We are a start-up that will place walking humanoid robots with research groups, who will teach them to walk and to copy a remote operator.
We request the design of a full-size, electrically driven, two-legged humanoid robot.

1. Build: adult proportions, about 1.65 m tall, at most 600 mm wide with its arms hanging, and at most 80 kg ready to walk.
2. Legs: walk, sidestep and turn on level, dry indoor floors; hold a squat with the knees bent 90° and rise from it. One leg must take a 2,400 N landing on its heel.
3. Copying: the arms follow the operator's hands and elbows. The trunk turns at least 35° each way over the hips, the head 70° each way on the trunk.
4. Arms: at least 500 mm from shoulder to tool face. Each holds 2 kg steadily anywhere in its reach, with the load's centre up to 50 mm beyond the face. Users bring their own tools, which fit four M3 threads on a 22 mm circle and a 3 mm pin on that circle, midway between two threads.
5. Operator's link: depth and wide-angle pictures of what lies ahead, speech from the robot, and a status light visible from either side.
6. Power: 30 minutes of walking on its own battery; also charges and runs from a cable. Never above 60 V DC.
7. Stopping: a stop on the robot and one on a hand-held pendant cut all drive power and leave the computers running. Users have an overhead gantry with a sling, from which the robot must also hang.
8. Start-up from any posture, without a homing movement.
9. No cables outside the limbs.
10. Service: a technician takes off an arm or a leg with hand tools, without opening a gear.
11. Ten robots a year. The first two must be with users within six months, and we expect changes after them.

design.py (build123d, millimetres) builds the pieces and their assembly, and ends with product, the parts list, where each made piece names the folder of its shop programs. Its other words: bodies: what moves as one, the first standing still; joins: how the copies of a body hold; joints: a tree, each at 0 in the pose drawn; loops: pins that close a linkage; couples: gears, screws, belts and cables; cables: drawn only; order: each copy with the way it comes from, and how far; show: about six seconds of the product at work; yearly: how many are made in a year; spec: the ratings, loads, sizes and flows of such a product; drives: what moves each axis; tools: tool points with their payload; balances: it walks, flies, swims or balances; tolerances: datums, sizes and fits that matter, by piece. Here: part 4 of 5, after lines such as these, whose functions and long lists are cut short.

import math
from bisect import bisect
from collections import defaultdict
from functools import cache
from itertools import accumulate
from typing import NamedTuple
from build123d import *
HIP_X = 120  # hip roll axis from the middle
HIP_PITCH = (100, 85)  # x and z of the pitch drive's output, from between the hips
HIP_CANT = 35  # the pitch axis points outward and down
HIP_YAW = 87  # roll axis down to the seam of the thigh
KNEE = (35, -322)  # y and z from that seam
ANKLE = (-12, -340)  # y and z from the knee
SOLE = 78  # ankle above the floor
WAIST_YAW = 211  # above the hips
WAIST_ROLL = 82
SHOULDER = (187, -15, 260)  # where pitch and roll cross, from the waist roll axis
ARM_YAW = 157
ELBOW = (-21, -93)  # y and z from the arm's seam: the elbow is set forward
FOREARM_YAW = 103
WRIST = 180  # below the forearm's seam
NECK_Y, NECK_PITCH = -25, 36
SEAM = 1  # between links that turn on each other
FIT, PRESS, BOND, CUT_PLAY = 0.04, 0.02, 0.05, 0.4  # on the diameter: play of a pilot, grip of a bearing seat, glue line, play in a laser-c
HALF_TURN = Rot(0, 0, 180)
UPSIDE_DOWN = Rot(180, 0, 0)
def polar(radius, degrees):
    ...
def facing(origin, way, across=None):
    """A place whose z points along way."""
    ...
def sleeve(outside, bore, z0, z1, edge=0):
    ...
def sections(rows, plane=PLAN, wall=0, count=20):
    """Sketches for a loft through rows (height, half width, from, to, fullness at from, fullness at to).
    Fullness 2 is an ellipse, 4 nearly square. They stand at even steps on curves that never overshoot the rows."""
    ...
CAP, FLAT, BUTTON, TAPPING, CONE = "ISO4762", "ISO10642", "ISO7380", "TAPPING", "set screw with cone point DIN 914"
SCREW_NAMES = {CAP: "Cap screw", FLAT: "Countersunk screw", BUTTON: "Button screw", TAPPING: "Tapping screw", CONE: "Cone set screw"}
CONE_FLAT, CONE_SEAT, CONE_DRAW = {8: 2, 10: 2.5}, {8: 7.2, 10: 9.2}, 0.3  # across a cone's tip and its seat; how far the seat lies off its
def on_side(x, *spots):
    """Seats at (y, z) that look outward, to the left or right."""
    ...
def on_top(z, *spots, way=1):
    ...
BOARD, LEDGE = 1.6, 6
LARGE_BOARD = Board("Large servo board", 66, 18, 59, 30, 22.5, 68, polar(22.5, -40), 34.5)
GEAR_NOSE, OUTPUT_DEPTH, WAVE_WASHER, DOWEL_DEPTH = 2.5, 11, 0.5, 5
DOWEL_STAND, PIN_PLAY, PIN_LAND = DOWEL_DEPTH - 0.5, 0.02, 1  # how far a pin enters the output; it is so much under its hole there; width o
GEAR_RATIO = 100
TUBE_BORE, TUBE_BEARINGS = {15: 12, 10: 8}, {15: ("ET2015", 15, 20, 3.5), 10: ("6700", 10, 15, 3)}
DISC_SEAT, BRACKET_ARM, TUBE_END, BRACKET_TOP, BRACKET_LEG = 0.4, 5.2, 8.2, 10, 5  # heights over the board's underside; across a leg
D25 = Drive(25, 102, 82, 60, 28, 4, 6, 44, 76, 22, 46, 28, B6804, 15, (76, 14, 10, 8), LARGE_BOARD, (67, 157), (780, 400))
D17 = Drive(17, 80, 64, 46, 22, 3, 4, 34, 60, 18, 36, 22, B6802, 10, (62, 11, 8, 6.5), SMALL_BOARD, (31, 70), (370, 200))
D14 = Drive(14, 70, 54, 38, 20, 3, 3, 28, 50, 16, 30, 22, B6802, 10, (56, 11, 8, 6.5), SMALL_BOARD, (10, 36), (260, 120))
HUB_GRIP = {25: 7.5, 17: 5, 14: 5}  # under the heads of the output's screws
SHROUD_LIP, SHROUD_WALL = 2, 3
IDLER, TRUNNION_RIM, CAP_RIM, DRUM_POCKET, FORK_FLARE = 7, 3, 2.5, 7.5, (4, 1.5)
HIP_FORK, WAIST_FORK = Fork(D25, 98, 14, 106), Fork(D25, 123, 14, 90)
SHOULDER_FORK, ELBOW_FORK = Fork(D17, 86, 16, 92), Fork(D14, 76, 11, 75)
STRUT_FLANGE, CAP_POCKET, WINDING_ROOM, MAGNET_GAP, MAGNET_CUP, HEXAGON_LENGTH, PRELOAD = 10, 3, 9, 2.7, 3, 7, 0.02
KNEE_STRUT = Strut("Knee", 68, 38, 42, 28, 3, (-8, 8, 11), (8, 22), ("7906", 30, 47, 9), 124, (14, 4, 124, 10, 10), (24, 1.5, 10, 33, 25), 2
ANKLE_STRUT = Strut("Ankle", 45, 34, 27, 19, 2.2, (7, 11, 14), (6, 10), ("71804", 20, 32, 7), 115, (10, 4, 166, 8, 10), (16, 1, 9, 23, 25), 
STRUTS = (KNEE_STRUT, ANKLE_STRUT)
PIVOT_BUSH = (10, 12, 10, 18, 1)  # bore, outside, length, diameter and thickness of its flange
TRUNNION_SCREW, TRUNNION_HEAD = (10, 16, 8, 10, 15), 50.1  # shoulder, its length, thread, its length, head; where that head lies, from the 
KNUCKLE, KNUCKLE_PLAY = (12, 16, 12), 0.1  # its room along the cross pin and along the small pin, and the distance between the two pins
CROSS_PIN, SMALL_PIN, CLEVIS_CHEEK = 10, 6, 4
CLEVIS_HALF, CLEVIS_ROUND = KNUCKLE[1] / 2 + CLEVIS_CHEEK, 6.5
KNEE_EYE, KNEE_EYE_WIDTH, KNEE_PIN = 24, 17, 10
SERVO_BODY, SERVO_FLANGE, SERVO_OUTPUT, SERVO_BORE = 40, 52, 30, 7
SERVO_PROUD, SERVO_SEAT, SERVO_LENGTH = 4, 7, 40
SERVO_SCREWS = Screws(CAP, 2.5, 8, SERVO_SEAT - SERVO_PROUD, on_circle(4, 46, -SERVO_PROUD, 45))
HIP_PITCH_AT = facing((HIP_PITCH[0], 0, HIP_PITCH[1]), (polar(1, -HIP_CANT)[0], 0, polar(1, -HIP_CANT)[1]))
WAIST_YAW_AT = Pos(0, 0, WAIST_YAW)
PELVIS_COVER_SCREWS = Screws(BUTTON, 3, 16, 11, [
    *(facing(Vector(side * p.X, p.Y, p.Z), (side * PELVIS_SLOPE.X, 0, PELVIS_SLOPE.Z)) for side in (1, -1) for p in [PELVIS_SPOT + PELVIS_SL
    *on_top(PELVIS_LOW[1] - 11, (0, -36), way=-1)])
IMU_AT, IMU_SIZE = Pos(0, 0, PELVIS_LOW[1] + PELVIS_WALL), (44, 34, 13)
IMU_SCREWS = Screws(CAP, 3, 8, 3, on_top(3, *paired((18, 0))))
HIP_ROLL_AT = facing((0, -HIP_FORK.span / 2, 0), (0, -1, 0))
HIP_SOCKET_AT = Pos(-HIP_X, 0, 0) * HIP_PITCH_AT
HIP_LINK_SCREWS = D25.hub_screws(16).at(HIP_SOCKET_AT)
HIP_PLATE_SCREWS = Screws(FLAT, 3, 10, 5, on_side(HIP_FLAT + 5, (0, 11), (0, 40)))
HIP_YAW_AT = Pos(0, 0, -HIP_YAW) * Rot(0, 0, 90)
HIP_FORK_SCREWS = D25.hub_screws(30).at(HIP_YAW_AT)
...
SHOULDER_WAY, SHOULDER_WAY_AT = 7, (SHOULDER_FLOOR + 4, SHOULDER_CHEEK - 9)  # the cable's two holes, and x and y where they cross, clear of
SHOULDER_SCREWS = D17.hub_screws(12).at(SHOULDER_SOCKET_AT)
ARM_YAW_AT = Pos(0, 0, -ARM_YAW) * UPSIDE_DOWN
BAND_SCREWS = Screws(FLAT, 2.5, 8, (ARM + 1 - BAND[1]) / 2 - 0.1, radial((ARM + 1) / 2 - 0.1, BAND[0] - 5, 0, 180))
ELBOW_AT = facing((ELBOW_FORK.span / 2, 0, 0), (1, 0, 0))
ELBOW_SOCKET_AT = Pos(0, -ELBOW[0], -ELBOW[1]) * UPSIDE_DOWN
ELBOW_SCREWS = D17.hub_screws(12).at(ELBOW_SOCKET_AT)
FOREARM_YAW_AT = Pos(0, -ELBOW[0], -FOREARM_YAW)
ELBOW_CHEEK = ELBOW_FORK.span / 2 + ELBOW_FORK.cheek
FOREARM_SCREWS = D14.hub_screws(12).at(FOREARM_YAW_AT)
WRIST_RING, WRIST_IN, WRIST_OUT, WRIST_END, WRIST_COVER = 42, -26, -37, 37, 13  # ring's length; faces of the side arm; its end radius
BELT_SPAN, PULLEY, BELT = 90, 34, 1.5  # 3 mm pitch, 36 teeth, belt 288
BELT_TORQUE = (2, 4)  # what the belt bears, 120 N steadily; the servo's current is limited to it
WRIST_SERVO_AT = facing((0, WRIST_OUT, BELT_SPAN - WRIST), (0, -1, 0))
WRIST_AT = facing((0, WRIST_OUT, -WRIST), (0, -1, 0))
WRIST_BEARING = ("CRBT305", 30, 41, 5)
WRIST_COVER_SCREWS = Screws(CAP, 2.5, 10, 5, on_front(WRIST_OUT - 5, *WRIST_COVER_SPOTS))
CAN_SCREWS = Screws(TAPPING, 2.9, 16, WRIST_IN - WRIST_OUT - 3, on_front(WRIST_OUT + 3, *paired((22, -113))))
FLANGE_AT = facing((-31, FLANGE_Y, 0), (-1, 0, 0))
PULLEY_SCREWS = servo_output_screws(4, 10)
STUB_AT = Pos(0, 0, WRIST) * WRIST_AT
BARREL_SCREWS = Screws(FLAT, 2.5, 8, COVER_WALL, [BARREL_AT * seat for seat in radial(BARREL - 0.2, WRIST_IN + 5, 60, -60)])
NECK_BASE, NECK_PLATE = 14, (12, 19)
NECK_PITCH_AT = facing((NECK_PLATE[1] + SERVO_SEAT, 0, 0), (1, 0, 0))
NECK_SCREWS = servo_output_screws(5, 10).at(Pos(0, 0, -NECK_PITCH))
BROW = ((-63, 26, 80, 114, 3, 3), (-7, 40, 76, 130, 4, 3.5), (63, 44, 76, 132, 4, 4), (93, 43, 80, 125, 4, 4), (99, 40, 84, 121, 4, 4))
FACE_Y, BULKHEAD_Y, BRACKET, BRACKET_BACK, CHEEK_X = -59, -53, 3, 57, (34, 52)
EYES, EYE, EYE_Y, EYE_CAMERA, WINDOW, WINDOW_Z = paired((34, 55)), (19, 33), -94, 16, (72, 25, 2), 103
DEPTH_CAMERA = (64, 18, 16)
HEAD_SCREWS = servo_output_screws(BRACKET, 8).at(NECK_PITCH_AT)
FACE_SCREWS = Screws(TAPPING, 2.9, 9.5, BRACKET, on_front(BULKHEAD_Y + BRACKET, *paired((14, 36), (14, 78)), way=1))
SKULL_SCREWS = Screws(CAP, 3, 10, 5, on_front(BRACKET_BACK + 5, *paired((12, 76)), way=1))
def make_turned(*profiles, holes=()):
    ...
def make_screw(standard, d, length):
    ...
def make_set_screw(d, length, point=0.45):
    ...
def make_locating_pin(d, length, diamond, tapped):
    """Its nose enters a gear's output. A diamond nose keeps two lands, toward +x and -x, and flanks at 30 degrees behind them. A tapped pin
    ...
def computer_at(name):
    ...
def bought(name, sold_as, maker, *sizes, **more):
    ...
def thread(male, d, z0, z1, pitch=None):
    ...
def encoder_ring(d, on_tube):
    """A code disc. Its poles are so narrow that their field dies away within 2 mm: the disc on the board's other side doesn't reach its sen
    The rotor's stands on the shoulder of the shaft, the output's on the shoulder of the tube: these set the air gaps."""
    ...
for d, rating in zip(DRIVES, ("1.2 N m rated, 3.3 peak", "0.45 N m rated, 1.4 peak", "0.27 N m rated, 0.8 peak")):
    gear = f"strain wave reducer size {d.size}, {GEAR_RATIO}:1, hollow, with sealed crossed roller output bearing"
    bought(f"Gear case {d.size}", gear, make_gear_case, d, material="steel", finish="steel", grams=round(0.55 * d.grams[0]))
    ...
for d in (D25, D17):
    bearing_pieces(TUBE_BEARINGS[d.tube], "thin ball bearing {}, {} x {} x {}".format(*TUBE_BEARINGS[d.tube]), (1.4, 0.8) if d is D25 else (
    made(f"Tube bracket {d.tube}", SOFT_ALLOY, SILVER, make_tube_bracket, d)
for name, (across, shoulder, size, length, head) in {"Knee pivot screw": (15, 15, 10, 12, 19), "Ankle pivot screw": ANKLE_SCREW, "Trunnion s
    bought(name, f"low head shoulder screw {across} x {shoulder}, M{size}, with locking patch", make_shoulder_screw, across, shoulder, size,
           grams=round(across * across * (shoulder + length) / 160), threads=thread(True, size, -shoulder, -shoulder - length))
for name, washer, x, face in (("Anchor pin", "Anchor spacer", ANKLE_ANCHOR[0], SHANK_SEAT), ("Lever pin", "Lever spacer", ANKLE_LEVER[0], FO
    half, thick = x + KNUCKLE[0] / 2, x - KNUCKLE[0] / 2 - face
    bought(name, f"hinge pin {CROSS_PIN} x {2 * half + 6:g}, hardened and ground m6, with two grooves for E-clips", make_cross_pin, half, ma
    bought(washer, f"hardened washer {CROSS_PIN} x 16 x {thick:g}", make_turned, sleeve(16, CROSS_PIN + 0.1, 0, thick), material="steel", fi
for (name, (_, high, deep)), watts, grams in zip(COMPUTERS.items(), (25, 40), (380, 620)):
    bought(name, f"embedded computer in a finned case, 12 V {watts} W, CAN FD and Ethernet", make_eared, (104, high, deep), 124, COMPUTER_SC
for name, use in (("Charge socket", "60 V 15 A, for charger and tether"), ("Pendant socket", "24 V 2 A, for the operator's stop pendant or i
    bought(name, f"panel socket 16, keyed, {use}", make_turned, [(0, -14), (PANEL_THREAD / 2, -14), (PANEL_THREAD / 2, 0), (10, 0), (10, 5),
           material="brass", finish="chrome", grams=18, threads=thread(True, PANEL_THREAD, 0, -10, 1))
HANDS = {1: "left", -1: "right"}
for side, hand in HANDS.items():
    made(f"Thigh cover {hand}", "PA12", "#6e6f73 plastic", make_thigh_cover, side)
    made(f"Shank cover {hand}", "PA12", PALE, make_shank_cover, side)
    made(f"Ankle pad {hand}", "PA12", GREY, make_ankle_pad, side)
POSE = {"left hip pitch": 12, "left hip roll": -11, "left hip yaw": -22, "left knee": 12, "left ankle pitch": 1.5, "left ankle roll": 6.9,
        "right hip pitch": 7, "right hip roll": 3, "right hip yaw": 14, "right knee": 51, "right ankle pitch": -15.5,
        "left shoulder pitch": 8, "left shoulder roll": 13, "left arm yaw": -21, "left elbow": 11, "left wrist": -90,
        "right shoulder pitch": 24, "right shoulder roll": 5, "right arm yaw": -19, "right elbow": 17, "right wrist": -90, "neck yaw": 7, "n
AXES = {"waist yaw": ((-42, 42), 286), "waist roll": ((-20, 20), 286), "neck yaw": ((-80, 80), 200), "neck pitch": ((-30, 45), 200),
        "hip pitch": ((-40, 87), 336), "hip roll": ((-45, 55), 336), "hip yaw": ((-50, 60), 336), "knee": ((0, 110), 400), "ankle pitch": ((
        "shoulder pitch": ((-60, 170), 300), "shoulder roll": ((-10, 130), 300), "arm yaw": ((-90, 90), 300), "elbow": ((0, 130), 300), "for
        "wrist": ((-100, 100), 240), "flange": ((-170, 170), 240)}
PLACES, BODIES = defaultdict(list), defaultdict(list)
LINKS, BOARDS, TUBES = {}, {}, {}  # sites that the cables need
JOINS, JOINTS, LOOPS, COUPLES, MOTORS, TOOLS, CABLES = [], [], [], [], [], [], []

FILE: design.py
class Site(NamedTuple):
    """A place on a body. Multiplied by a Location it moves within that body."""

    body: str
    place: Location

    def __mul__(self, shift):
        return Site(self.body, self.place * shift)

    def of(self, other):
        return Site(getattr(other, "body", other), self.place)

    def point(self, *at):
        return [round(v, 4) for v in (self.place * Pos(*at or (0, 0, 0))).position]

    def way(self, *along):
        return [round(v, 6) for v in ((self.place * Pos(*along or (0, 0, 1))).position - self.place.position).normalized()]

    def put(self, piece):
        PLACES[piece].append(self.place)
        BODIES[self.body].append(f"{piece}-{len(PLACES[piece])}")
        return BODIES[self.body][-1]

    def step(self, copies, travel, along=(0, 0, 1)):
        return {"put": copies if isinstance(copies, list) else [copies], "from": self.way(*along), "travel": travel}

    def route(self, copies, moves, side):
        """A step of several straight moves, given for the left side."""
        return {"put": copies, "path": [[round(a - b, 2) for a, b in zip(self.point(side * x, y, z), self.point())] for x, y, z in moves]}

    def fit(self, piece, travel, along=(0, 0, 1), join=None):
        """One copy, its step, and its join (to what, how)."""
        copy = self.put(piece)
        if join:
            JOINS.append([copy, *join])
        return self.step(copy, travel, along)

    def screw(self, screws, travel=0):
        """A step for each direction of a pattern."""
        name, steps = f"{SCREW_NAMES[screws.standard]} {'' if screws.standard == TAPPING else 'M'}{screws.d}x{screws.length:g}", {}
        if screws.standard == CONE:
            point = (screws.d - CONE_FLAT[screws.d]) / 2
            bought(name, f"{CONE}, M{screws.d} x {screws.length}, 45H, with locking patch", make_set_screw, *screws[1:3], point, material="steel", finish="blackened steel",
                   grams=round(screws.d ** 2 * (screws.length - point) / 200, 1), threads=thread(True, screws.d, 0, point - screws.length))
        else:
            bought(name, f"{screws.standard} {name.split()[-1]}", make_screw, *screws[:3])
        for seat in screws.seats:
            site = self * seat
            steps.setdefault(tuple(round(v, 3) for v in site.way()), site.step([], screws.length + 2 + travel))["put"].append(site.put(name))
        return list(steps.values())

    def dowel(self, d, length, holder, hardened=False, along=(0, 0, 1)):
        more = {"material": "steel", "finish": "steel", "grams": round(d * d * length / 160, 1)} if hardened else {}
        sold_as = f"hardened dowel pin ISO 8734, {d} x {length}" if hardened else f"ISO2338 {d}x{length}"
        name = bought(f"Dowel {d}x{length}", sold_as, make_turned, [(0, 0), (d / 2, 0, -0.3), (d / 2, length, -0.3), (0, length)], **more)
        return self.fit(name, length + 12, along, (holder, "press"))

    def pull_pin(self, d, length, holder, diamond):
        """Slides in by hand and is held by medium retaining compound; an M3 screw draws it out again."""
        sold_as = f"hardened locating pin, {'diamond' if diamond else 'round'} nose, {d - PIN_PLAY:g} x {length}, tapped M3"
        name = bought(f"{'Diamond pin' if diamond else 'Pull dowel'} {d}x{length}", sold_as, make_locating_pin, d, length, diamond, True, material="steel", finish="steel", grams=round(d * d * length / 190, 1))
        return self.fit(name, length + 12, join=(holder, "glue"))

    def hub_pin(self, d, length, holder):
        """Pressed in from below, with its lands across the line to the hub's pilot."""
        sold_as = f"hardened locating pin, diamond nose {d - PIN_PLAY:g} x {DOWEL_STAND:g}, shank {d} m6, {length} long"
        name = bought(f"Diamond dowel {d}x{length}", sold_as, make_locating_pin, d, length, True, False, material="steel", finish="steel", grams=round(d * d * length / 190, 1))
        return self.fit(name, length + 12, (0, 0, -1), (holder, "press"))

    def bush(self, d, bore, length, holder, along=(0, 0, 1), lip=0):
        """Lines a hole in which a cable moves; it reaches from here toward -z. lip: the radius of its mouth."""
        name = bought(f"Cable bush {d:g}x{length:g}", f"nylon cable bush {d:g} x {bore:g} x {length:g}", make_turned, [*sleeve(d - BOND, bore, -length, 0)[:-1], (bore / 2, 0, lip)], material="PA6", finish="black plastic",
                      grams=round((d * d - bore * bore) * length / 1100, 2))
        return self.fit(name, length + 8, along, (holder, "glue"))

    def bearing(self, bearing, inner_on, seat, shaft, travel, along=(0, 0, 1), held="press"):
        """Both rings; seat and shaft are the copies that hold them, if any."""
        rings = [self.put(f"Bearing {bearing[0]} outer"), self.of(inner_on).put(f"Bearing {bearing[0]} inner")]
        JOINS.extend([ring, other, held] for ring, other in zip(rings, (seat, shaft)) if other)
        return self.step(rings, travel, along)

    def hinge(self, name, body, shift, axis):
        """The next link: its origin lies at shift, on the axis."""
        (low, high), _ = AXES[name.removeprefix("left ").removeprefix("right ")]
        angle, start = POSE.get(name, 0), self * Pos(*shift)
        JOINTS.append({"name": name, "type": "hinge", "on": self.body, "moves": body, "at": start.point(), "axis": start.way(*axis), "range": [round(low - angle, 1), round(high - angle, 1)]})
        return Site(body, start.place * Location((0, 0, 0), axis, angle))


def first(step):
    return step["put"][0]


def group(name, steps, site, travel, along=(0, 0, 1)):
    """What is built on the bench, and the step that puts it in."""
    return [{"group": name, "steps": steps}, site.step("@" + name, travel, along)]


def motor(joint, by, rated, peak, **more):
    MOTORS.append({"joint": joint, "by": by, "rated": rated, "peak": peak, "speed": AXES[joint.removeprefix("left ").removeprefix("right ")][1], "brake": False, **more})


def rotor_of(joint, fixed):
    JOINTS.append({"name": f"{joint} rotor", "type": "hinge", "on": fixed.body, "moves": f"{joint} rotor", "at": fixed.point(), "axis": fixed.way()})
    return fixed.of(f"{joint} rotor")

def rotary_drive(joint, d, fixed, output, shroud=None, threaded=True):
    """Builds a drive on the bench and screws it into its link. output: the same place on the link that it turns. threaded: cables pass through it."""
    rotor, size, width, down = rotor_of(joint, fixed), d.size, d.bearing[3], (0, 0, -1)
    BOARDS[joint], TUBES[joint] = (d.board, fixed * d.board_at), (d, fixed)
    housing, shaft, plate = fixed.put(f"Motor housing {size}"), rotor.put(f"Rotor shaft {size}"), fixed.put(f"Bearing plate {size}")
    stator, magnets, tube = fixed.put(f"Stator {size}"), rotor.put(f"Rotor {size}"), output.put(f"Cable tube {size}")
    gear = [fixed.put(f"Gear case {size}"), output.put(f"Flexspline {size}"), rotor.put(f"Wave generator {size}")]
    locating = (fixed * Pos(0, 0, -d.front_bearing - width)).bearing(d.bearing, rotor, None, shaft, 30)
    JOINS.extend([[stator, housing, "glue"], [magnets, shaft, "glue"], [first(locating), plate, "glue"], [gear[2], shaft, "press"], [tube, gear[1], "press"]])
    spindle = [{"put": [shaft]}, fixed.step(magnets, 45), locating, (fixed * Pos(0, 0, -d.wall - width)).bearing(d.bearing, rotor, None, shaft, 15, down)]
    board, thin = BOARDS[joint][1], TUBE_BEARINGS[d.tube]
    bracket = board.put(f"Tube bracket {d.tube}")
    steady = [{"put": [bracket]}, (board * Pos(0, 0, TUBE_END - thin[3])).bearing(thin, output, bracket, None, 10, down)]
    if threaded:
        steady.append((board * Pos(0, 0, BRACKET_TOP)).bush(thin[2] - 2, d.passage - 0.2, 1.5, bracket, lip=1.2))
    steps = [{"put": [housing]}, fixed.step(stator, 35), (fixed * Pos(0, 0, 1 - d.back)).fit(f"Wave washer {d.bearing[2]}", 45), *group(f"{joint} spindle", spindle, fixed, 50),
             fixed.step(plate, 25), *group(f"{joint} gear", [{"put": gear}, fixed.step(tube, d.length)], fixed, d.length), *fixed.screw(d.ties()),
             (rotor * Pos(0, 0, -d.back - 0.5)).fit(encoder_ring(d, False), 16, down, (shaft, "glue")), board.fit(d.board.name, 10),
             (output * Pos(0, 0, -d.ledge - DISC_SEAT)).fit(encoder_ring(d, True), 10, down, (tube, "press")), *group(f"{joint} tube bracket", steady, board, 10), *fixed.screw(d.board_screws())]
    axis = next(j["axis"] for j in JOINTS if j["name"] == joint)
    sense = Vector(*axis).dot(Vector(*fixed.way())) * (1 if any(j["name"] == joint and j["on"] == fixed.body for j in JOINTS) else -1)
    COUPLES.append({"follows": f"{joint} rotor", "drive": joint, "ratio": -GEAR_RATIO * round(sense), "between": [gear[2], gear[1]], "unit": True})
    motor(joint, [stator, magnets], *d.torque)
    screws = d.mounting()._replace(length=22, seats=d.mounting().at(Pos(0, 0, SHROUD_LIP)).seats) if shroud else d.mounting()
    return [*group(f"{joint} drive", steps, fixed, d.length + 2), *([fixed.fit(shroud, d.seat + 2)] if shroud else []), *fixed.screw(screws, d.gear)]


def mount_hub(joint, d, output, hub):
    """Its dowel is pressed in on the bench, so that no force goes through the gear."""
    pin = (output * d.dowels[0] * Pos(0, 0, -DOWEL_STAND)).hub_pin(d.pin, 10, hub)
    return [*group(f"{joint} hub", [{"put": [hub]}, pin], output, DOWEL_DEPTH + 1), *output.screw(d.output_screws(HUB_GRIP[d.size]), 8)]


def hub_joint(joint, d, fixed, output, shroud=None):
    steps, hub, lined = rotary_drive(joint, d, fixed, output, shroud), output.put(f"Output hub {d.size}"), d.hub[1] - 1
    return [*steps, *mount_hub(joint, d, output, hub), (output * Pos(0, 0, lined)).bush(d.passage + 4, d.passage + 2.6, lined, hub)]


def fork_joint(joint, fork, fixed, output, driven, caps=(), shroud=None):
    """The steps that fill the drum, and those that follow once the fork is over it. driven: the copy that is screwed to the output.
    A fork comes off across the axis, so its pins are pulled first. The diamond pin's lands stand across the line to the round one."""
    d, far, cheek = fork.drive, fixed * fork.far, output * fork.far
    drum = rotary_drive(joint, d, fixed, output, shroud, threaded=False)
    plate = far.fit(f"Idler plate {d.size}", 12)
    drum += [plate, *far.screw(fork.idler_screws()), (far * Pos(0, 0, -SEAM - d.bearing[3])).bearing(d.bearing, output, first(plate), None, 10)]
    trunnion, hollow = cheek.fit(f"Trunnion {d.bearing[1]}", 30), d.bearing[1] - 6
    pins = [(output * place * Pos(0, 0, -DOWEL_STAND)).pull_pin(d.pin, DOWEL_DEPTH + int(fork.web), driven, diamond) for place, diamond in zip(d.dowels, (False, True))]
    closing = [trunnion, *pins, *output.screw(d.output_screws(fork.web), 8), *cheek.screw(fork.trunnion_screws(), 6)]  # trunnion and pins centre the fork before a screw holds it
    if fork is not WAIST_FORK:
        closing.append((cheek * Pos(0, 0, fork.web + TRUNNION_RIM - 1.5)).bush(hollow, hollow - 1.2, round(fork.web + d.bearing[3] + 2), first(trunnion)))
    for site, cap in zip((output, cheek), caps):
        closing += [site.fit(cap, 8), *site.screw(fork.cap_screws())]
    return drum, closing


def servo(joint, fixed, output, torque=(3.5, 9)):
    parts = [fixed.put("Servo case"), output.put("Servo output")]
    motor(joint, parts, *torque)
    return [fixed.step(parts, SERVO_LENGTH + 2), *fixed.screw(SERVO_SCREWS, 6)]


def linear_drive(name, s, case, rod, least):
    """A strut between two sites on its axis. least: its shortest length in use. Gives its motor's parts, its cap, and the steps that build it."""
    tag, width, down, length = s.name, s.bearing[3], (0, 0, -1), (case.place.position - rod.place.position).length
    LINKS[case.body], BOARDS[name] = case, (s.board, case * s.board_at)
    stroke = [round(end - length, 1) for end in (least, s.longest)]
    kind, driven = ({"type": "slide", "range": stroke}, "") if s is KNEE_STRUT else ({"type": "turn-slide", "range": {"slide": stroke, "turn": [-12, 12]}}, ".slide")  # a rolled foot twists the screw a little
    JOINTS.append({"name": f"{name} stroke", "on": case.body, "moves": rod.body, "at": case.point(0, 0, -s.mouth), "axis": case.way(*down), **kind})
    rotor, shoulder = rotor_of(name, case), rod * Pos(0, 0, s.end)
    housing, spindle, stator, magnets = case.put(f"{tag} drive housing"), rotor.put(f"{tag} drive sleeve"), case.put(f"Stator {tag.lower()}"), rotor.put(f"Rotor {tag.lower()}")
    screw, cap = [shoulder.put(f"{tag} screw"), (rotor * Pos(0, 0, -s.mouth)).put(f"{tag} nut")], case.put(f"{tag} drive cap")
    JOINS.extend([[stator, housing, "glue"], [magnets, spindle, "glue"]])  # the threads of nut, eye and clevis take high-strength threadlocker
    COUPLES.append({"follows": f"{name} rotor", "drive": f"{name} stroke{driven}", "ratio": 360 / s.screw[1], "between": screw[::-1], "unit": True})
    stopped = [{"put": screw}, (shoulder * Pos(0, 0, s.screw[2])).fit(f"{tag} stop washer", 5), *shoulder.screw(s.stop_screw())]  # the washer keeps the screw in its nut
    lid = [{"put": [cap]}, BOARDS[name][1].fit(s.board.name, 5), *case.screw(s.board_screws())]
    steps = [{"put": [housing]}, (case * Pos(0, 0, -s.land[0])).bearing(s.bearing, rotor, housing, None, 65), case.step(stator, 55), case.step(spindle, s.mouth),
             rotor.fit(f"{tag} drive spacer", 75, down), (case * Pos(0, 0, -s.mouth)).bearing(s.bearing, rotor, housing, None, 12, down), *group(f"{name} ball screw", stopped, case, 110, down),
             case.step(magnets, 55), (rotor * Pos(0, 0, -s.tail)).fit(f"{tag} sensor magnet", 20, join=(spindle, "glue")), *group(f"{name} lid", lid, case, 20), *case.screw(s.cap_screws())]
    return [stator, magnets], cap, steps


def swing(name, link, on, axis, reach):
    JOINTS.append({"name": name, "type": "hinge", "on": link.body, "moves": on.body, "at": on.point(), "axis": on.way(*axis), "range": [-reach, reach]})


def knee_drive(name, top, low):
    up = (top.place.position - low.place.position).normalized()
    case, rod = (Site(f"{name} {body}", Plane(end.place.position, top.way(1, 0, 0), up).location) for body, end in (("case", top), ("rod", low)))
    swing(f"{name} swing", top, case, (1, 0, 0), 12)
    LOOPS.append({"between": [rod.body, low.body], "at": low.point(), "axis": low.way(1, 0, 0)})
    parts, _, steps = linear_drive(name, KNEE_STRUT, case, rod, KNEE_STRUT.mouth + KNEE_STRUT.nut[4] + KNEE_STRUT.end)
    return case, rod, parts, steps


def ankle_drive(name, top, low, outward):
    """top and low lie on the cross pins of shank and foot. Each knuckle stands square to its pin, in one plane with it and the drive.
    Gives its motor's parts, the steps that build it, that of its clevis, and those that fit the lower knuckle once the foot is on."""
    ends, pins, drop = (top.place.position, low.place.position), [Vector(*site.way(1, 0, 0)) for site in (top, low)], KNUCKLE[2]
    up = (ends[0] - ends[1]).normalized()
    for _ in range(8):
        ways = [(up - pin * pin.dot(up)).normalized() * sign for pin, sign in zip(pins, (1, -1))]
        small = [end - way * drop for end, way in zip(ends, ways)]
        up = (small[0] - small[1]).normalized()
    upper, lower = (Site(f"{name} {body} knuckle", Plane(end, pin, way).location) for body, end, pin, way in zip(("upper", "lower"), ends, pins, ways))
    case, rod = (Site(f"{name} {body}", Plane(at, pin - up * pin.dot(up), up).location) for body, at, pin in zip(("case", "rod"), small, pins))
    swing(f"{name} swing", top, upper, (1, 0, 0), 12)
    swing(f"{name} lean", upper, case, (0, 1, 0), 6)
    parts, cap, steps = linear_drive(name, ANKLE_STRUT, case, rod, ANKLE_SHORTEST)
    swing(f"{name} foot lean", rod, lower * Pos(0, 0, -drop), (0, 1, 0), 25)
    LOOPS.extend({"between": [lower.body, low.body], "at": low.point(way * (KNUCKLE[0] / 2 - 1), 0, 0), "axis": low.way(1, 0, 0)} for way in HANDS)  # the cross pin bears at both ends of the bore
    end = rod.fit("Ankle clevis", 12, (0, 0, -1))
    knuckles = upper.fit("Ankle knuckle", 20, (outward, 0, 0)), lower.route([lower.put("Ankle knuckle")], KNUCKLE_WAY_OUT, outward)
    above, below = ([knuckle, (site * facing((0, CLEVIS_HALF, 0), (0, -1, 0))).dowel(SMALL_PIN, round(2 * CLEVIS_HALF), clevis, hardened=True)]
                    for knuckle, site, clevis in zip(knuckles, (case, rod), (cap, first(end))))
    return parts, steps + above, end, below


def cross_pin(site, x, face, pin, washer, holder, way_out=((0, -25, 0),)):
    """Through two knuckles, so far to each side of a site, and the lug between them. way_out: of the left washer."""
    washers = [site.route([(site * on_side(way * face, (0, 0))[0]).put(washer)], way_out, way) for way in HANDS]
    clips = [(site * on_side(way * (x + KNUCKLE[0] / 2), (0, 0))[0]) for way in HANDS]
    through = (site * facing((0, 0, 0), (1, 0, 0))).fit(pin, 2 * x + 25, join=(holder, "press"))
    return [*washers, through, *(clip.fit("Pin clip", 14, (-1, 0, 0), (first(through), "snap")) for clip in clips)]


def cross_bushes(site, ends, holder):
    """Pressed in from the inside: their flanges take the thrust."""
    return [(site * end * Pos(0, 0, END_PLAY + PIVOT_BUSH[4]) * UPSIDE_DOWN).fit("Trunnion bush", 12, join=(holder, "press")) for end in ends]


def cross_journals(cross, ends):
    return [(cross * end * Pos(0, 0, ANKLE_SCREW[1] - CROSS_SEAT)).fit("Ankle pivot screw", 60) for end in ends]


def pivot(site, shaft_on, bearing, seat, screw, travel=25):
    """A flanged bearing whose inner face lies at the site, and the shoulder screw through it."""
    return [site.bearing(bearing, shaft_on, seat, None, travel), (site.of(shaft_on) * Pos(0, 0, bearing[3])).fit(screw, travel + 15)]


def side_covers(link, name, screws, travel):
    steps = []
    for side, hand in HANDS.items():
        steps += [link.fit(f"{name} {hand}", travel, (side, 0, 0)), *link.screw(screws._replace(seats=[on_side(side * seat.position.X, (seat.position.Y, seat.position.Z))[0] for seat in screws.seats]), 30)]
    return steps


def leg_links(pelvis, side):
    hand = HANDS[side]
    hip = pelvis.hinge(f"{hand} hip pitch", f"{hand} hip", (side * HIP_PITCH[0], 0, HIP_PITCH[1]), (-polar(1, HIP_CANT)[0], 0, side * polar(1, HIP_CANT)[1])) * Pos(side * (HIP_X - HIP_PITCH[0]), 0, -HIP_PITCH[1])
    fork = hip.hinge(f"{hand} hip roll", f"{hand} hip fork", (0, 0, 0), (0, -side, 0))
    thigh = fork.hinge(f"{hand} hip yaw", f"{hand} thigh", (0, 0, -HIP_YAW), (0, 0, side))
    shank = thigh.hinge(f"{hand} knee", f"{hand} shank", (0, *KNEE), (1, 0, 0))
    cross = shank.hinge(f"{hand} ankle pitch", f"{hand} ankle", (0, *ANKLE), (1, 0, 0))
    return hip, fork, thigh, shank, cross, cross.hinge(f"{hand} ankle roll", f"{hand} foot", (0, 0, 0), (0, -side, 0))


def build_leg(pelvis, side):
    hand, turned, ahead, down = HANDS[side], Location() if side > 0 else HALF_TURN, (0, -1, 0), (0, 0, -1)
    hip, fork, thigh, shank, cross, foot = leg_links(pelvis, side)
    hip, fork = hip * turned, fork * turned  # the right hip is the left one, turned round
    LINKS.update((site.body, site) for site in (hip, fork, thigh, shank, foot))

    # foot, cross and shank
    frame, sole, shin = foot.put("Foot"), foot.put("Sole"), shank.put("Shank")
    JOINS.append([sole, frame, "glue"])
    shoe = [{"put": [frame]}, *cross_bushes(foot, CROSS_ENDS[2:], frame), cross.fit("Ankle cross", 40), *cross_journals(cross, CROSS_ENDS[2:]),
            foot.fit("Instep cover", 140, ahead), *foot.screw(INSTEP_SCREWS, 8), foot.step(sole, 10, down)]
    stop = (shank * facing((-STOP_PIN[1] / 2, *ANKLE_STOP), (1, 0, 0))).dowel(*STOP_PIN, shin, hardened=True)
    calf, motors, clevises, knuckles = [{"put": [shin]}, stop, *cross_bushes(shank * Pos(0, *ANKLE), CROSS_ENDS[:2], shin)], [], [], []
    anchor, lever = shank * Pos(0, *ANKLE_ANCHOR[1:]), foot * Pos(0, *ANKLE_LEVER[1:])
    for way in HANDS:
        name = f"{hand} ankle {'outer' if way == side else 'inner'}"
        parts, steps, clevis, knuckle = ankle_drive(name, anchor * Pos(way * ANKLE_ANCHOR[0], 0, 0), lever * Pos(way * ANKLE_LEVER[0], 0, 0), way)
        tipped = {"at": shank.point(way * DRIVE_TIP[0], 0, DRIVE_TIP[1]), "axis": shank.way(0, way, 0), "angle": DRIVE_TIP[2]}
        calf += [{"group": f"{name} drive", "steps": steps}, {**shank.route([f"@{name} drive"], DRIVE_WAY_OUT, way), "turn": tipped}]
        motors.append(parts)
        clevises.append(clevis)
        knuckles += knuckle
    calf += [*clevises, *cross_pin(anchor, ANKLE_ANCHOR[0], SHANK_SEAT, "Anchor pin", "Anchor spacer", shin, SPACER_WAY_OUT), *group(f"{hand} foot", shoe, shank, 70, down), *cross_journals(cross, CROSS_ENDS[:2]),
             *knuckles, *cross_pin(lever, ANKLE_LEVER[0], FOOT_LUG, "Lever pin", "Lever spacer", frame), *side_covers(shank, "Ankle pad", PAD_SCREWS, 15), *side_covers(shank, "Shank cover", SHANK_COVER_SCREWS, 60)]
    # Both motors work on both axes, and share their thrust (778 N rated, 2,400 peak, each) between them. The torques are those of the pair with the foot level;
    # in pitch they fall to four fifths at push-off, and to three quarters with the toes fully up
    motor(f"{hand} ankle pitch", motors[0], 77, 237, **{"with": f"{hand} ankle roll"})
    motor(f"{hand} ankle roll", motors[1], 18, 56, **{"with": f"{hand} ankle pitch"})

    # thigh and knee
    bone, pin = thigh.put("Thigh"), shank * Pos(0, *KNEE_LEVER)
    case, rod, parts, steps = knee_drive(f"{hand} knee", thigh * Pos(0, *KNEE_ANCHOR), pin)
    # The thrust is 2,260 N rated and 5,800 peak. The torques are the least from 20 degrees to a full squat, where standing still takes 82 N m; the lever gives
    # 120 and 307 at 60 degrees, 105 and 269 at 90, and 45 and 116 with the leg straight, where standing takes 6
    motor(f"{hand} knee", parts, 83, 210)
    eye = rod.put("Knee eye")
    bushed = [{"put": [eye]}, (rod * on_side(-KNEE_EYE_WIDTH / 2, (0, 0))[0] * Pos(0, 0, -KNEE_EYE_WIDTH)).fit("Eye bush", 20, join=(eye, "press"))]
    calf += [*group(f"{hand} knee eye", bushed, shank, 40), (pin * facing((1 - LEVER_HALF, 0, 0), (1, 0, 0))).dowel(KNEE_PIN, 2 * LEVER_HALF - 2, shin, hardened=True),
             (shank * KNEE_PIN_LOCK).fit("Set screw M4x6", 10)]
    limb = [{"put": [bone]}]
    for way in HANDS:
        limb.append((thigh * on_side(way * THIGH_BAND, KNEE_ANCHOR)[0]).fit("Trunnion bush", 30, join=(bone, "press")))
    limb += group(f"{hand} knee drive", steps, thigh, 330, (0, 0.01, 1))
    limb += [(case * on_side(way * TRUNNION_HEAD, (0, 0))[0]).fit("Trunnion screw", 40) for way in HANDS]
    limb += group(f"{hand} shank", calf, case, 90, down)
    for way, cap in zip(HANDS, KNEE_CAP_AT):
        limb += [*pivot(thigh * on_side(way * (KNEE_GAP - 0.5), KNEE)[0], shank, KNEE_BEARING, bone, "Knee pivot screw"), (thigh * cap).fit("Knee cap", 8), *(thigh * cap).screw(KNEE_CAP_SCREWS)]
    limb += [*hub_joint(f"{hand} hip yaw", D25, thigh, fork * HIP_YAW_AT), *side_covers(thigh, "Thigh cover", THIGH_COVER_SCREWS, 45)]
    yoke = fork.fit("Hip fork", 20)
    limb += [yoke, *fork.screw(HIP_FORK_SCREWS), *fork.screw(HIP_FORK_PLUGS)]

    # hip
    socket = hip * HIP_SOCKET_AT
    drum, closing = fork_joint(f"{hand} hip roll", HIP_FORK, hip * HIP_ROLL_AT, fork * HIP_ROLL_AT, first(yoke), ["Hip cap"] * 2)
    link = [{"put": [hip.put("Hip link")]}, *drum, hip.fit("Hip plate", 8, (1, 0, 0)), *hip.screw(HIP_PLATE_SCREWS)]
    inside = hub_joint(f"{hand} hip pitch", D25, pelvis * turned * HIP_PITCH_AT * HALF_TURN, socket, "Hip shroud")
    return inside, [*group(f"{hand} hip link", link, socket, 20), *hip.screw(HIP_LINK_SCREWS), *group(f"{hand} leg", limb, fork, 125, down), *closing]


def build_arm(torso, side):
    hand, down = HANDS[side], (0, 0, -1)
    shoulder = torso.hinge(f"{hand} shoulder pitch", f"{hand} shoulder", (side * SHOULDER[0], *SHOULDER[1:]), (-1, 0, 0))
    upper = shoulder.hinge(f"{hand} shoulder roll", f"{hand} upper arm", (0, 0, 0), (0, -side, 0))
    elbow = upper.hinge(f"{hand} arm yaw", f"{hand} elbow link", (0, 0, -ARM_YAW), (0, 0, side)) * Pos(0, *ELBOW)
    forearm = elbow.hinge(f"{hand} elbow", f"{hand} forearm", (0, 0, 0), (-1, 0, 0))
    wrist = forearm.hinge(f"{hand} forearm yaw", f"{hand} wrist arm", (0, -ELBOW[0], -FOREARM_YAW), (0, 0, side))
    barrel = wrist.hinge(f"{hand} wrist", f"{hand} wrist barrel", (0, 0, -WRIST), (0, -side, 0)) * Rot(0, -90 * side, 0)  # at zero the flange is in line with the forearm
    turned = Location() if side > 0 else Rot(0, 180, 0)  # on the right, fork and barrel are the left ones turned over
    shoulder, barrel = shoulder * turned, barrel * turned
    LINKS.update((site.body, site) for site in (shoulder, upper, elbow, forearm, wrist, barrel))
    flange = barrel.hinge(f"{hand} flange", f"{hand} flange", tuple(FLANGE_AT.position), (-1, 0, 0)) * Pos(-FLANGE_AT.position) * FLANGE_AT

    # wrist
    core, arm = barrel.put("Wrist core"), wrist.put("Wrist arm")
    tip = [{"put": [core]}, barrel.fit("Wrist shell", 75, (0, 1, 0)), *barrel.screw(BARREL_SCREWS), *servo(f"{hand} flange", barrel * FLANGE_AT, flange)]
    TOOLS.append({"on": BODIES[flange.body][0], "at": flange.point(), "payload_kg": 2})
    drive = (wrist * WRIST_SERVO_AT).of(f"{hand} wrist pulley")
    JOINTS.append({"name": drive.body, "type": "hinge", "on": wrist.body, "moves": drive.body, "at": drive.point(), "axis": wrist.way(0, -side, 0)})
    end = [{"put": [arm]}, *servo(f"{hand} wrist", wrist * WRIST_SERVO_AT, drive, BELT_TORQUE), *hub_joint(f"{hand} forearm yaw", D14, wrist, forearm * FOREARM_YAW_AT),
           wrist.fit("Motor can", 90, down), *wrist.screw(CAN_SCREWS, 3), (wrist * WRIST_AT * Pos(0, 0, -WRIST_BEARING[3])).bearing(WRIST_BEARING, barrel, arm, None, 8, held="glue"),
           *group(f"{hand} wrist barrel", tip, wrist, 16, (0, 1, 0))]
    belt, pulleys = wrist.put("Belt"), [site.fit("Pulley", 8) for site in (drive, barrel * STUB_AT)]
    elbow_fork, shoulder_fork = forearm.fit("Forearm", 15), shoulder.fit("Shoulder fork", 110, (-1, 0, 0))
    COUPLES.append({"follows": drive.body, "drive": f"{hand} wrist", "between": [first(step) for step in pulleys], "belt": belt})
    end += [*group(f"{hand} belt", [{"put": [belt]}, *pulleys], wrist, 10, (0, -1, 0)), *drive.screw(PULLEY_SCREWS, 3), *(barrel * STUB_AT).screw(PULLEY_SCREWS, 3), wrist.fit("Belt cover", 14, (0, -1, 0)), *wrist.screw(WRIST_COVER_SCREWS, 8),
            elbow_fork, *forearm.screw(FOREARM_SCREWS)]

    # elbow, upper arm and shoulder
    drum, closing = fork_joint(f"{hand} elbow", ELBOW_FORK, elbow * ELBOW_AT, forearm * ELBOW_AT, first(elbow_fork), ["Elbow cap"] * 2)
    lower = [{"put": [elbow.put("Elbow link")]}, *drum, *group(f"{hand} forearm", end, forearm, 90, down), *closing]
    drum, closing = fork_joint(f"{hand} shoulder roll", SHOULDER_FORK, upper * SHOULDER_ROLL_AT, shoulder * SHOULDER_ROLL_AT, first(shoulder_fork), ["Shoulder cap"] * 2)
    bone = upper.put("Upper arm")
    limb = [{"put": [bone]}, upper.fit("Arm band", 65, down), *upper.screw(BAND_SCREWS), *hub_joint(f"{hand} arm yaw", D17, upper * ARM_YAW_AT, elbow * ELBOW_SOCKET_AT), *drum,
            *group(f"{hand} lower arm", lower, upper, 15, down), *elbow.screw(ELBOW_SCREWS), shoulder_fork, *closing]
    seat = torso * Pos(0, *SHOULDER[1:]) * turned * Pos(0, -SHOULDER[1], -SHOULDER[2]) * SHOULDER_PITCH_AT
    inside = hub_joint(f"{hand} shoulder pitch", D17, seat, shoulder * SHOULDER_SOCKET_AT, "Shoulder shroud")
    return inside, [*group(f"{hand} arm", limb, seat, 15), *shoulder.screw(SHOULDER_SCREWS)]


def build_head(torso):
    neck = torso.hinge("neck yaw", "neck", tuple(NECK_YAW_AT.position), (0, 0, 1)) * Pos(0, 0, NECK_PITCH)
    head, ahead = neck.hinge("neck pitch", "head", (0, 0, 0), (1, 0, 0)), (0, -1, 0)
    LINKS.update(neck=neck, head=head)
    face, bracket = head.put("Face"), head.put("Head bracket")
    window = head * facing((0, WINDOW[2] - BROW[-1][0], WINDOW_Z), ahead)
    front = [{"put": [face]}, *((head * facing((x, EYE_Y + 20, z), ahead)).fit("Eye camera", 30, join=(face, "glue")) for x, z in EYES),
             *((head * facing((x, EYE_Y, z), ahead)).fit("Eye window", 10, join=(face, "glue")) for x, z in EYES),
             (window * Pos(0, 0, -DEPTH_CAMERA[2] - 0.5)).fit("Depth camera", 25, join=(face, "glue")), window.fit("Brow window", 5, join=(face, "glue")), head.step(bracket, 10, (0, 1, 0)), *head.screw(FACE_SCREWS)]
    front += [(head * seat * Pos(0, 0, -5 - BRACKET) * UPSIDE_DOWN).fit("Clinch nut", 4, join=(bracket, "press")) for seat in SKULL_SCREWS.seats]
    post = neck.put("Neck post")
    lined = [{"put": [post]}, (neck * Pos(0, 0, NECK_BASE - 8 - NECK_PITCH)).bush(SERVO_BORE + 2, SERVO_BORE + 0.4, NECK_BASE - 8, post, (0, 0, -1))]
    return [*servo("neck yaw", torso * NECK_YAW_AT, neck * Pos(0, 0, -NECK_PITCH)), *group("neck post", lined, neck, 5), *neck.screw(NECK_SCREWS, 10), *servo("neck pitch", neck * NECK_PITCH_AT, head * NECK_PITCH_AT),
            *group("face", front, head, 4, (1, 0, 0)), *head.screw(HEAD_SCREWS), head.fit("Skull", 150, (0, 1, 0)), *head.screw(SKULL_SCREWS, 20)]


def build_torso(waist, torso):
    down, ahead, behind = (0, 0, -1), (0, -1, 0), (0, 1, 0)
    frame = [{"put": [torso.put("Torso floor")]}, *((torso * Pos(x, 0, 0)).fit("Chest rib", 10) for x in (0, -2 * RIB_X))]
    frame += [*((torso * Pos(x, 0, 0)).fit("Torso wall", 10) for x in (0, WALL - 2 * WALL_OUT)), *torso.screw(FLOOR_SCREWS)]
    shields = [(torso * place).fit(name, 10) for place, name in zip(SHIELD_AT, ("Front shield", "Rear shield"))]
    drum, closing = fork_joint("waist roll", WAIST_FORK, waist * WAIST_ROLL_AT, torso * WAIST_ROLL_AT, first(shields[0]), shroud="Waist shroud")
    ring = [{"put": [waist.put("Waist ring")]}, *drum, *shields, *closing]
    for place in SHIELD_AT:
        ring += [(torso * place).fit("Shield cover", 6), *(torso * place).screw(SHIELD_COVER_SCREWS)]
    frame += [*group("waist ring", ring, torso, 10, down), *torso.screw(SHIELD_SCREWS.at(*SHIELD_AT)), (torso * CONTACTOR_AT).fit("Contactor", 10), *(torso * CONTACTOR_AT).screw(CONTACTOR_SCREWS)]
    for place in RESISTOR_AT:
        frame += [(torso * place).fit("Brake resistor", 10), *(torso * place).screw(RESISTOR_SCREWS)]
    frame += [(torso * POWER_AT * seat * Pos(0, 0, -BOARD - POWER_POST)).fit("Board post", 8) for seat in POWER_SCREWS.seats]
    frame += [(torso * POWER_AT).fit("Power board", 10), *(torso * POWER_AT).screw(POWER_SCREWS)]
    for name in COMPUTERS:
        frame += [(torso * computer_at(name)).fit(name, 10), *torso.screw(COMPUTER_SCREWS[name])]
    frame += [(torso * BATTERY_AT).fit("Battery", 100, behind), *torso.screw(BATTERY_SCREWS), torso.fit("Torso roof", 10), *torso.screw(ROOF_SCREWS)]
    for seat in on_top(ROOF + DECK, *EYE_SPOTS):
        frame += [(torso * seat).fit("Lifting eye", 14), (torso * seat * Pos(0, 0, -DECK) * UPSIDE_DOWN).fit("Nut M8", 8)]
    frame += [(torso * seat * Pos(0, 0, -SHEET - REAR_POST)).fit("Cover post", 8) for seat in REAR_HIGH_SCREWS.seats]

    chest, back = torso.put("Chest cover"), torso.put("Back cover")
    front = [{"put": [chest]}, *((torso * CHEST_AT * Pos(x, z, 0)).fit("Fan", 12, down) for x, z in FAN_SPOTS), *torso.screw(FAN_SCREWS)]
    front.append(torso.step([(torso * seat * Pos(0, 0, -FAN_SCREWS.grip) * UPSIDE_DOWN).put("Nut M3") for seat in FAN_SCREWS.seats], 8, behind))
    for spot in SPEAKER_SPOTS:
        site = torso * spot
        front += [site.step([site.put("Speaker frame"), site.put("Speaker cone")], 15), *site.screw(SPEAKER_SCREWS),
                  site.step([(site * seat * Pos(0, 0, -SPEAKER_SCREWS.grip) * UPSIDE_DOWN).put("Nut M2.5") for seat in SPEAKER_SCREWS.seats], 8, down)]
    front += [(torso * on_side(side * (FLANK_X + SHEET), LAMP_SPOT)[0]).fit("Status lamp", 10, join=(chest, "glue")) for side in HANDS]
    rear = [{"put": [back]}]
    for name, place in (("Stop button", STOP_AT), ("Main switch", SWITCH_AT), ("Pendant socket", PENDANT_AT), ("Charge socket", INLET_AT)):
        rear += [(torso * place).fit(name, 25), (torso * place * Pos(0, 0, -SHEET) * UPSIDE_DOWN).fit("Panel nut", 22)]
    covers = [*group("chest cover", front, torso, 100, ahead), *torso.screw(CHEST_SCREWS), *group("back cover", rear, torso, 150, behind), *torso.screw(REAR_LOW_SCREWS), *torso.screw(REAR_HIGH_SCREWS)]
    return frame, covers

def build_robot():
    feet = [leg_links(Site("pelvis", Location()), side)[-1] for side in HANDS]
    JOINTS.clear()
    lowest = min(foot.point(*vertex)[2] for foot in feet for vertex in SOLE_RIM)
    pelvis = Site("pelvis", Pos(0, 0, -lowest))
    order = [{"put": [pelvis.put("Pelvis frame")]}, (pelvis * IMU_AT).fit("Inertial unit", 80, (0, -1, 0)), *(pelvis * IMU_AT).screw(IMU_SCREWS)]
    waist = pelvis.hinge("waist yaw", "waist", (0, 0, WAIST_YAW), (0, 0, 1)) * Pos(0, 0, WAIST_ROLL)
    torso = waist.hinge("waist roll", "torso", (0, 0, 0), (0, 1, 0))
    LINKS.update(pelvis=pelvis, waist=waist, torso=torso)
    steps = rotary_drive("waist yaw", D25, pelvis * WAIST_YAW_AT, waist * TURNTABLE_AT)
    legs, arms = [build_leg(pelvis, side) for side in HANDS], [build_arm(torso, side) for side in HANDS]
    order += [*steps, *(step for inside, _ in legs for step in inside)]
    for turned in (Location(), HALF_TURN):
        order += [(pelvis * turned).fit("Pelvis cover", 120, (0, -1, 0)), *(pelvis * turned).screw(PELVIS_COVER_SCREWS, 28)]
    table = waist.put("Turntable")
    order += [*mount_hub("waist yaw", D25, waist * TURNTABLE_AT, table), *(step for _, outside in legs for step in outside)]
    frame, covers = build_torso(waist, torso)
    order += group("torso", frame, waist, 20)
    order += [(waist * seat * Pos(0, 0, -6)).dowel(STRAP_PIN, 12, holder) for seats, holder in zip(STRAP_DOWELS, (table, "Waist ring-1")) for seat in seats]
    order += [*((waist * Pos(x, 0, 0)).fit("Waist strap", 10, (side, 0, 0)) for side, x in ((1, 0), (-1, -2 * WAIST_HALF - WAIST_STRAP)))]
    order += [(waist * Pos(x, 0, 0)).fit("Cable comb", 10, (side, 0, 0)) for side, x in ((1, 0), (-1, -2 * WAIST_HALF - COMB[3]))]
    order += [step for screws in (*STRAP_SCREWS, COMB_SCREWS) for step in waist.screw(screws)]
    return [*order, *(step for inside, _ in arms for step in inside), *covers, *(step for _, outside in arms for step in outside), *build_head(torso)]


SOLE_RIM = [(point.X, point.Y, -SOLE) for point in sections(FOOT)[0].outer_wire().positions([k / 200 for k in range(200)])]
ORDER = build_robot()

# ---------------------------------------------------------------- wiring
# 48 V: battery, 60 A, woken by the main switch, to the power board on 10 mm2, and through its bolted 60 A fuse and the contactor to six fused outlets.
#     The limbs' peaks don't fall together: the motion computer shares the pack's current out, and holds the sum to 45 A steadily and 55 A for 10 s.
#     It holds each outlet to four fifths of its fuse steadily, and to its peak for 2 s. Legs and waist have XT60 plugs (30 A steadily), the others XT30 (15 A).
#     The charge socket reaches the battery through the power board, on 2.5 mm2 and behind a 15 A fuse of its own; charger and tether give 12 A at most.
#     Legs, 30 A peak each, fused 25 A, 2.5 mm2: hip roll, hip yaw, knee; from the knee's board, fused 10 A each and on 1 mm2, the two ankle drives.
#     Waist, 30 A peak, fused 25 A, 2.5 mm2: waist roll, waist yaw, both hip pitch drives; from the last, fused 2 A and on 0.5 mm2, the inertial unit.
#     Arms, 12 A peak each, fused 10 A, 1 mm2: shoulder pitch, shoulder roll, arm yaw, elbow, forearm yaw; from there, fused 5 A and on 0.5 mm2, both wrist servos.
#     Neck, 3 A peak, fused 3 A, 0.5 mm2: yaw and pitch servo.
#     Each harness is plus, minus and a CAN FD pair, from board to board in one line; the last on each line has its 120 ohms switched in, by a
#     solder jumper on the servo boards. The six pairs meet in the fieldbus cable to the motion computer.
#     A servo board drives its own motor, and reads three phase currents, the supply's voltage and the thermistor. Phases, rated and peak: size 25 12 and 33 A
#     and knee 16 and 41 A on 2.5 mm2, sizes 17 and 14 and ankle 5 and 15 A on 1 mm2. A rotary drive reads a code disc on the rotor and one on the output; a linear drive
#     has a sensor that counts 46 turns of its magnet without power, so no joint needs homing. The joints have no brakes.
#     Stop: button, pendant and the brake resistors' thermal switches lie in series with a latching relay and the contactor's coil (12 V, 0.2 A). Each cuts all drives; the computers stay on.
#     Over the control cable the motion computer reads that loop, sets the relay, charges the drives through 10 ohms, and closes or drops the contactor.
#     Braking: over 57.5 V a chopper on the drives' side of the contactor switches in the two brake resistors, 17 A together, on 1 mm2 each.
#     Their 7.5 A fuse passes 190 W of such pulses, and blows in seconds if the chopper sticks (14 to 16 A); a lesser overload opens the thermal switches.
#     All leads are soldered through their boards, and laced to the link beside them. They end in crimped contacts, 3.5 across, that pass every bore; the keyed
# 12 V, twice 5 A, from the converters on the power board, behind a 5 A fuse and a diode against reversed leads: one for motion computer, fans, lamps and coil, one for the vision computer.
# 5 V from the vision computer's USB ports: eye cameras and depth camera, which take their leads on crimped plugs. Its audio output drives both loudspeakers.
HEAVY, LIGHT, FINE = 2.5, 1.8, 1.3  # across the insulation
WIRE_COLOURS, JACKET = ("#b3201c plastic", "black rubber", "#2450a8 plastic"), "black rubber"


def run(link, *points):
    return [link * Pos(*point) for point in points]


def cable(route, d, finish=JACKET, strand=None):
    """Rounds the corners of a route. A strand, 0 to 2, lies beside its middle, as one of three."""
    points = [Vector(*site.point()) for site in route]
    ways = [(b - a).normalized() for a, b in zip(points, points[1:])]
    halves = [0, *(math.tan(math.radians(a.get_angle(b)) / 2) for a, b in zip(ways, ways[1:])), 0]
    fits = [(b - a).length / max(p + q, 1e-6) for a, b, p, q in zip(points, points[1:], halves, halves[1:])]
    beside = Plane((0, 0, 0), z_dir=ways[0]).from_local_coords((*polar(0 if strand is None else 0.6 * d, 120 * (strand or 0)), 0))
    marks = [(route[0], points[0] + beside, ways[0])]
    for k, (before, after) in enumerate(zip(ways, ways[1:]), 1):
        back = halves[k] * min(3.7 * d, 0.94 * fits[k - 1], 0.94 * fits[k])
        if back > 0.3:
            marks.append((route[k], points[k] - before * back + beside, before))
        beside -= (before + after) * beside.dot(after) / (1 + before.dot(after))
        marks.append((route[k], points[k] + after * back + beside, after))
    marks.append((route[-1], points[-1] + beside, ways[-1]))
    CABLES.append({"d": d, "finish": finish, "through": [[site.body, [round(v, 2) for v in point], [round(v, 3) for v in way]] for site, point, way in marks]})


def harness(d, *route, wires=3):
    for strand, colour in enumerate(WIRE_COLOURS[:wires]):
        cable(route, d, colour, strand)


def into(joint, side, rise=9):
    """The way down onto one of the two groups of bus pads of a drive's board: in a linear drive from behind."""
    board, site = BOARDS[joint]
    x, y = board.bus
    return run(site, *((side * x, y, BOARD + height if board.bore else -height) for height in (rise, 0)))


def out_of(joint, side, rise=9):
    return into(joint, side, rise)[::-1]


def bore(joint, *depths, beside=(0, 0)):
    """Points in a drive's cable tube, so far behind its output."""
    return [TUBES[joint][1] * Pos(*beside, -depth) for depth in depths]


def port(name, height=0):
    return LINKS["torso"] * POWER_AT * Pos(*POWER_PORTS[name], BOARD + 8 + height)


def wire_motors():
    """Three phases and the thermistor's pair, in glass sleeves. They rise from the end winding, outside the rotor, and swing in to their pads."""
    for joint, (board, site) in BOARDS.items():
        m = TUBES[joint][0] if board.bore else next(s for s in STRUTS if s.board is board)
        start, end = (m.wall - m.ledge - 1, 0) if board.bore else (WINDING_ROOM, BOARD)
        phase = HEAVY if board.across == LARGE_BOARD.across else LIGHT
        for (x, y), d in zip(board.motor_leads(), (phase, phase, phase, FINE)):
            out, bends = (m.rotor / 2 + 1 + d / 2) / math.hypot(x, y), (0.18, 0.55) if board.bore else (0.24, 0.76)
            cable(run(site, *((x * wide, y * wide, start + (end - start) * share) for wide, share in zip((out, out, 1, 1), (0, *bends, 1)))), d)


def wire_waist():
    torso, waist, pelvis = LINKS["torso"], LINKS["waist"], LINKS["pelvis"]
    harness(HEAVY, port("waist"), port("waist", 12), *run(torso, (0, 26, 92), (0, 25, 60)), *run(waist, (0, 21, 34)), *into("waist roll", -1, 22))
    yaw = [*run(waist, (0, -3, -30)), *bore("waist yaw", 0, 92, beside=(-3, 0))]
    harness(HEAVY, *out_of("waist roll", 1, 18), *yaw, *into("waist yaw", -1, 18))
    harness(HEAVY, *out_of("waist yaw", 1, 14), *into("left hip pitch", 1, 16))
    harness(HEAVY, *out_of("left hip pitch", -1, 16), *into("right hip pitch", 1, 16))
    harness(FINE, *out_of("right hip pitch", -1), *run(pelvis, (-14, 14, 112), (0, 0, 96)), pelvis * IMU_AT * Pos(0, 0, IMU_SIZE[2]))


def wire_leg(side):
    """Under the hip's cap the harness lies in an open loop, which winds and unwinds as the hip rolls."""
    hand = HANDS[side]
    torso, waist, pelvis, hip, fork, thigh, shank = (LINKS[name] for name in ("torso", "waist", "pelvis", *(f"{hand} {link}" for link in ("hip", "hip fork", "thigh", "shank"))))
    x, y = 2.6 * side, 1.5
    harness(HEAVY, port(f"{hand} leg"), port(f"{hand} leg", 12), *run(torso, (9 * side, 26, 92), (7 * side, 25, 60)), *run(waist, (6 * side, 21, 30), (x, 8, -20), (x, y + 1, -45)),
            *run(pelvis, (x, y, WAIST_YAW), (x, y, 122.4), (16 * side, 0, 122.4), (30 * side, 0, 134)), *run(hip, (-8, 0, 77), (-1, 23, 40), (-8, 35, 35)), *into(f"{hand} hip roll", -1, 12))
    over, low, down, under = HIP_CHEEK - 0.3, HIP_CHEEK - 2.2, HIP_CHEEK - 6.5, 17 - HIP_YAW
    loop = [*(site.of(hip) for site in run(fork, (-1.5, 36, -2.5), (-1.5, over, -2.5), (12, over, 20))), *run(fork, (-10, low, 33), (-33, low, 10), (-27, low, -16), (0, over, -19), (0, down, -37))]
    harness(HEAVY, *out_of(f"{hand} hip roll", 1, 11.4), *loop, *run(fork, (0, down, under), (0, 0, under)), *run(thigh, (0, 0, -90)), *into(f"{hand} hip yaw", -1, 16.4))
    harness(HEAVY, *out_of(f"{hand} hip yaw", 1, 10), *into(f"{hand} knee", 1, 14))
    outer, inner = (f"{hand} ankle {which}" for which in ("outer", "inner"))
    for way, ankle, wires in ((side, outer, 3), (-side, inner, 2)):
        x, start = 2.1 * way, [site * Pos(x, 0, 0) for site in out_of(f"{hand} knee", -1, 27)]
        harness(LIGHT, *start, *run(thigh, (x, 50, -87), (x, 50, -225), (x, 36, -262), (x, 36, -300)), *run(shank, (x, -8, 2), (x, -8, -61)), *into(ankle, 1, 18), wires=wires)
    cable([site * Pos(0, -3.7, 0) for site in (*out_of(outer, 1, 14), *into(inner, 1, 14))], LIGHT, WIRE_COLOURS[2])


def wire_arm(side):
    """Open loops lie under the caps of shoulder and elbow, as at the hip."""
    hand = HANDS[side]
    torso, shoulder, upper, elbow, forearm, wrist, barrel = (LINKS[name] for name in ("torso", *(f"{hand} {link}" for link in ("shoulder", "upper arm", "elbow link", "forearm", "wrist arm", "wrist barrel"))))
    pitch, roll, yaw, bend_, twist = (f"{hand} {joint}" for joint in ("shoulder pitch", "shoulder roll", "arm yaw", "elbow", "forearm yaw"))
    harness(LIGHT, port(f"{hand} arm"), port(f"{hand} arm", 14), *run(torso, (36 * side, 8, 200)), *into(pitch, side, 24))
    groove, low, over = SHOULDER_WAY_AT[0] - 1, SHOULDER_WAY_AT[1], SHOULDER_CHEEK - 3
    loop = [*run(shoulder, (-27, low, 0), (-19, over, 19), (5, over, 27), (26, over, 8)), *(site.of(upper) for site in run(shoulder, (17, over, -12), (0, over, 0)))]
    harness(LIGHT, *out_of(pitch, -side, 15), *bore(pitch, 74.6), *run(shoulder, (groove, 0, 0), (groove, low, 0)), *loop, *run(upper, (0, 29, 0)), *into(roll, -1, 12.4))
    harness(LIGHT, *out_of(roll, 1, 12.4), *run(upper, (8, 27, -14), (0, 20, -26), (0, 20, -58)), *into(yaw, -1, 18))
    harness(LIGHT, *out_of(yaw, 1, 15), *bore(yaw, 74.6), *run(elbow, (0, -ELBOW[0], 72), (-20, 13, 46), (-26, 13, 22)), *into(bend_, 1, 9))
    over, low = -ELBOW_CHEEK - 0.3, 2.2 - ELBOW_CHEEK
    loop = [*(site.of(elbow) for site in run(forearm, (over, 0, 0), (over + 1, -7, 17))), *run(forearm, (low, -23, 7), (low, -19, -13), (over + 1, 2, -16))]
    harness(LIGHT, *out_of(bend_, -1, 10.4), *run(elbow, (-28, 0, 0)), *loop, *run(forearm, (-42, 7, -30), (-31.5, 14.5, -61), (0, -ELBOW[0], -66)), *run(wrist, (0, 0, -69)), *into(twist, 1, 13.4))
    back, cover = WRIST_OUT + SERVO_LENGTH, WRIST_OUT - 9.4
    harness(FINE, *out_of(twist, -1), *run(wrist, (-12, 15, -73), (-10, 15, -82), (-10, back, -82)))
    harness(FINE, *run(wrist, (10, back, -98), (10, back + 8, -98), (0, back + 8, BELT_SPAN - WRIST), (0, cover, BELT_SPAN - WRIST), (0, cover, -WRIST)),
            *run(barrel, (0, -12, 0), (17, -12, 0), (17, 0, 0), (FLANGE_AT.position.X + SERVO_LENGTH, 0, 0)))


def wire_head():
    torso, neck, head = LINKS["torso"], LINKS["neck"], LINKS["head"]
    back, low = NECK_YAW_AT.position.Z - SERVO_LENGTH, NECK_BASE - NECK_PITCH - 4.5
    harness(FINE, port("neck"), *run(torso, (12, NECK_Y, 200), (12, NECK_Y, back)))
    harness(FINE, *run(torso, (0, NECK_Y + 13, back), (0, NECK_Y + 13, back - 10), (0, NECK_Y + 1.9, back - 10)), *run(neck, (0, 1.9, low), (-25, 1.9, low), (-25, 6, -10), (NECK_PITCH_AT.position.X - SERVO_LENGTH, 6, -10)))
    trunk = [computer_port("Vision computer", 0, 20), *run(torso, (0, NECK_Y - 1.5, 270)), *run(neck, (0, -1.5, low), (-28, -1.5, low), (-28, -4, 0)), *run(head, (-20, -14, 36))]
    tails = [((-34, -59, 55), (-34, EYE_Y + 20, 55)), ((0, -23, 56), (34, -26, 55), (34, EYE_Y + 20, 55)), ((0, -43, WINDOW_Z), (0, -80.5, WINDOW_Z))]
    for strand, tail in enumerate(tails):
        cable([*trunk, *run(head, *tail)], LIGHT, strand=strand)


def computer_port(name, x, z, out=0):
    return LINKS["torso"] * computer_at(name) * Pos(x, -z, COMPUTERS[name][2] + out)
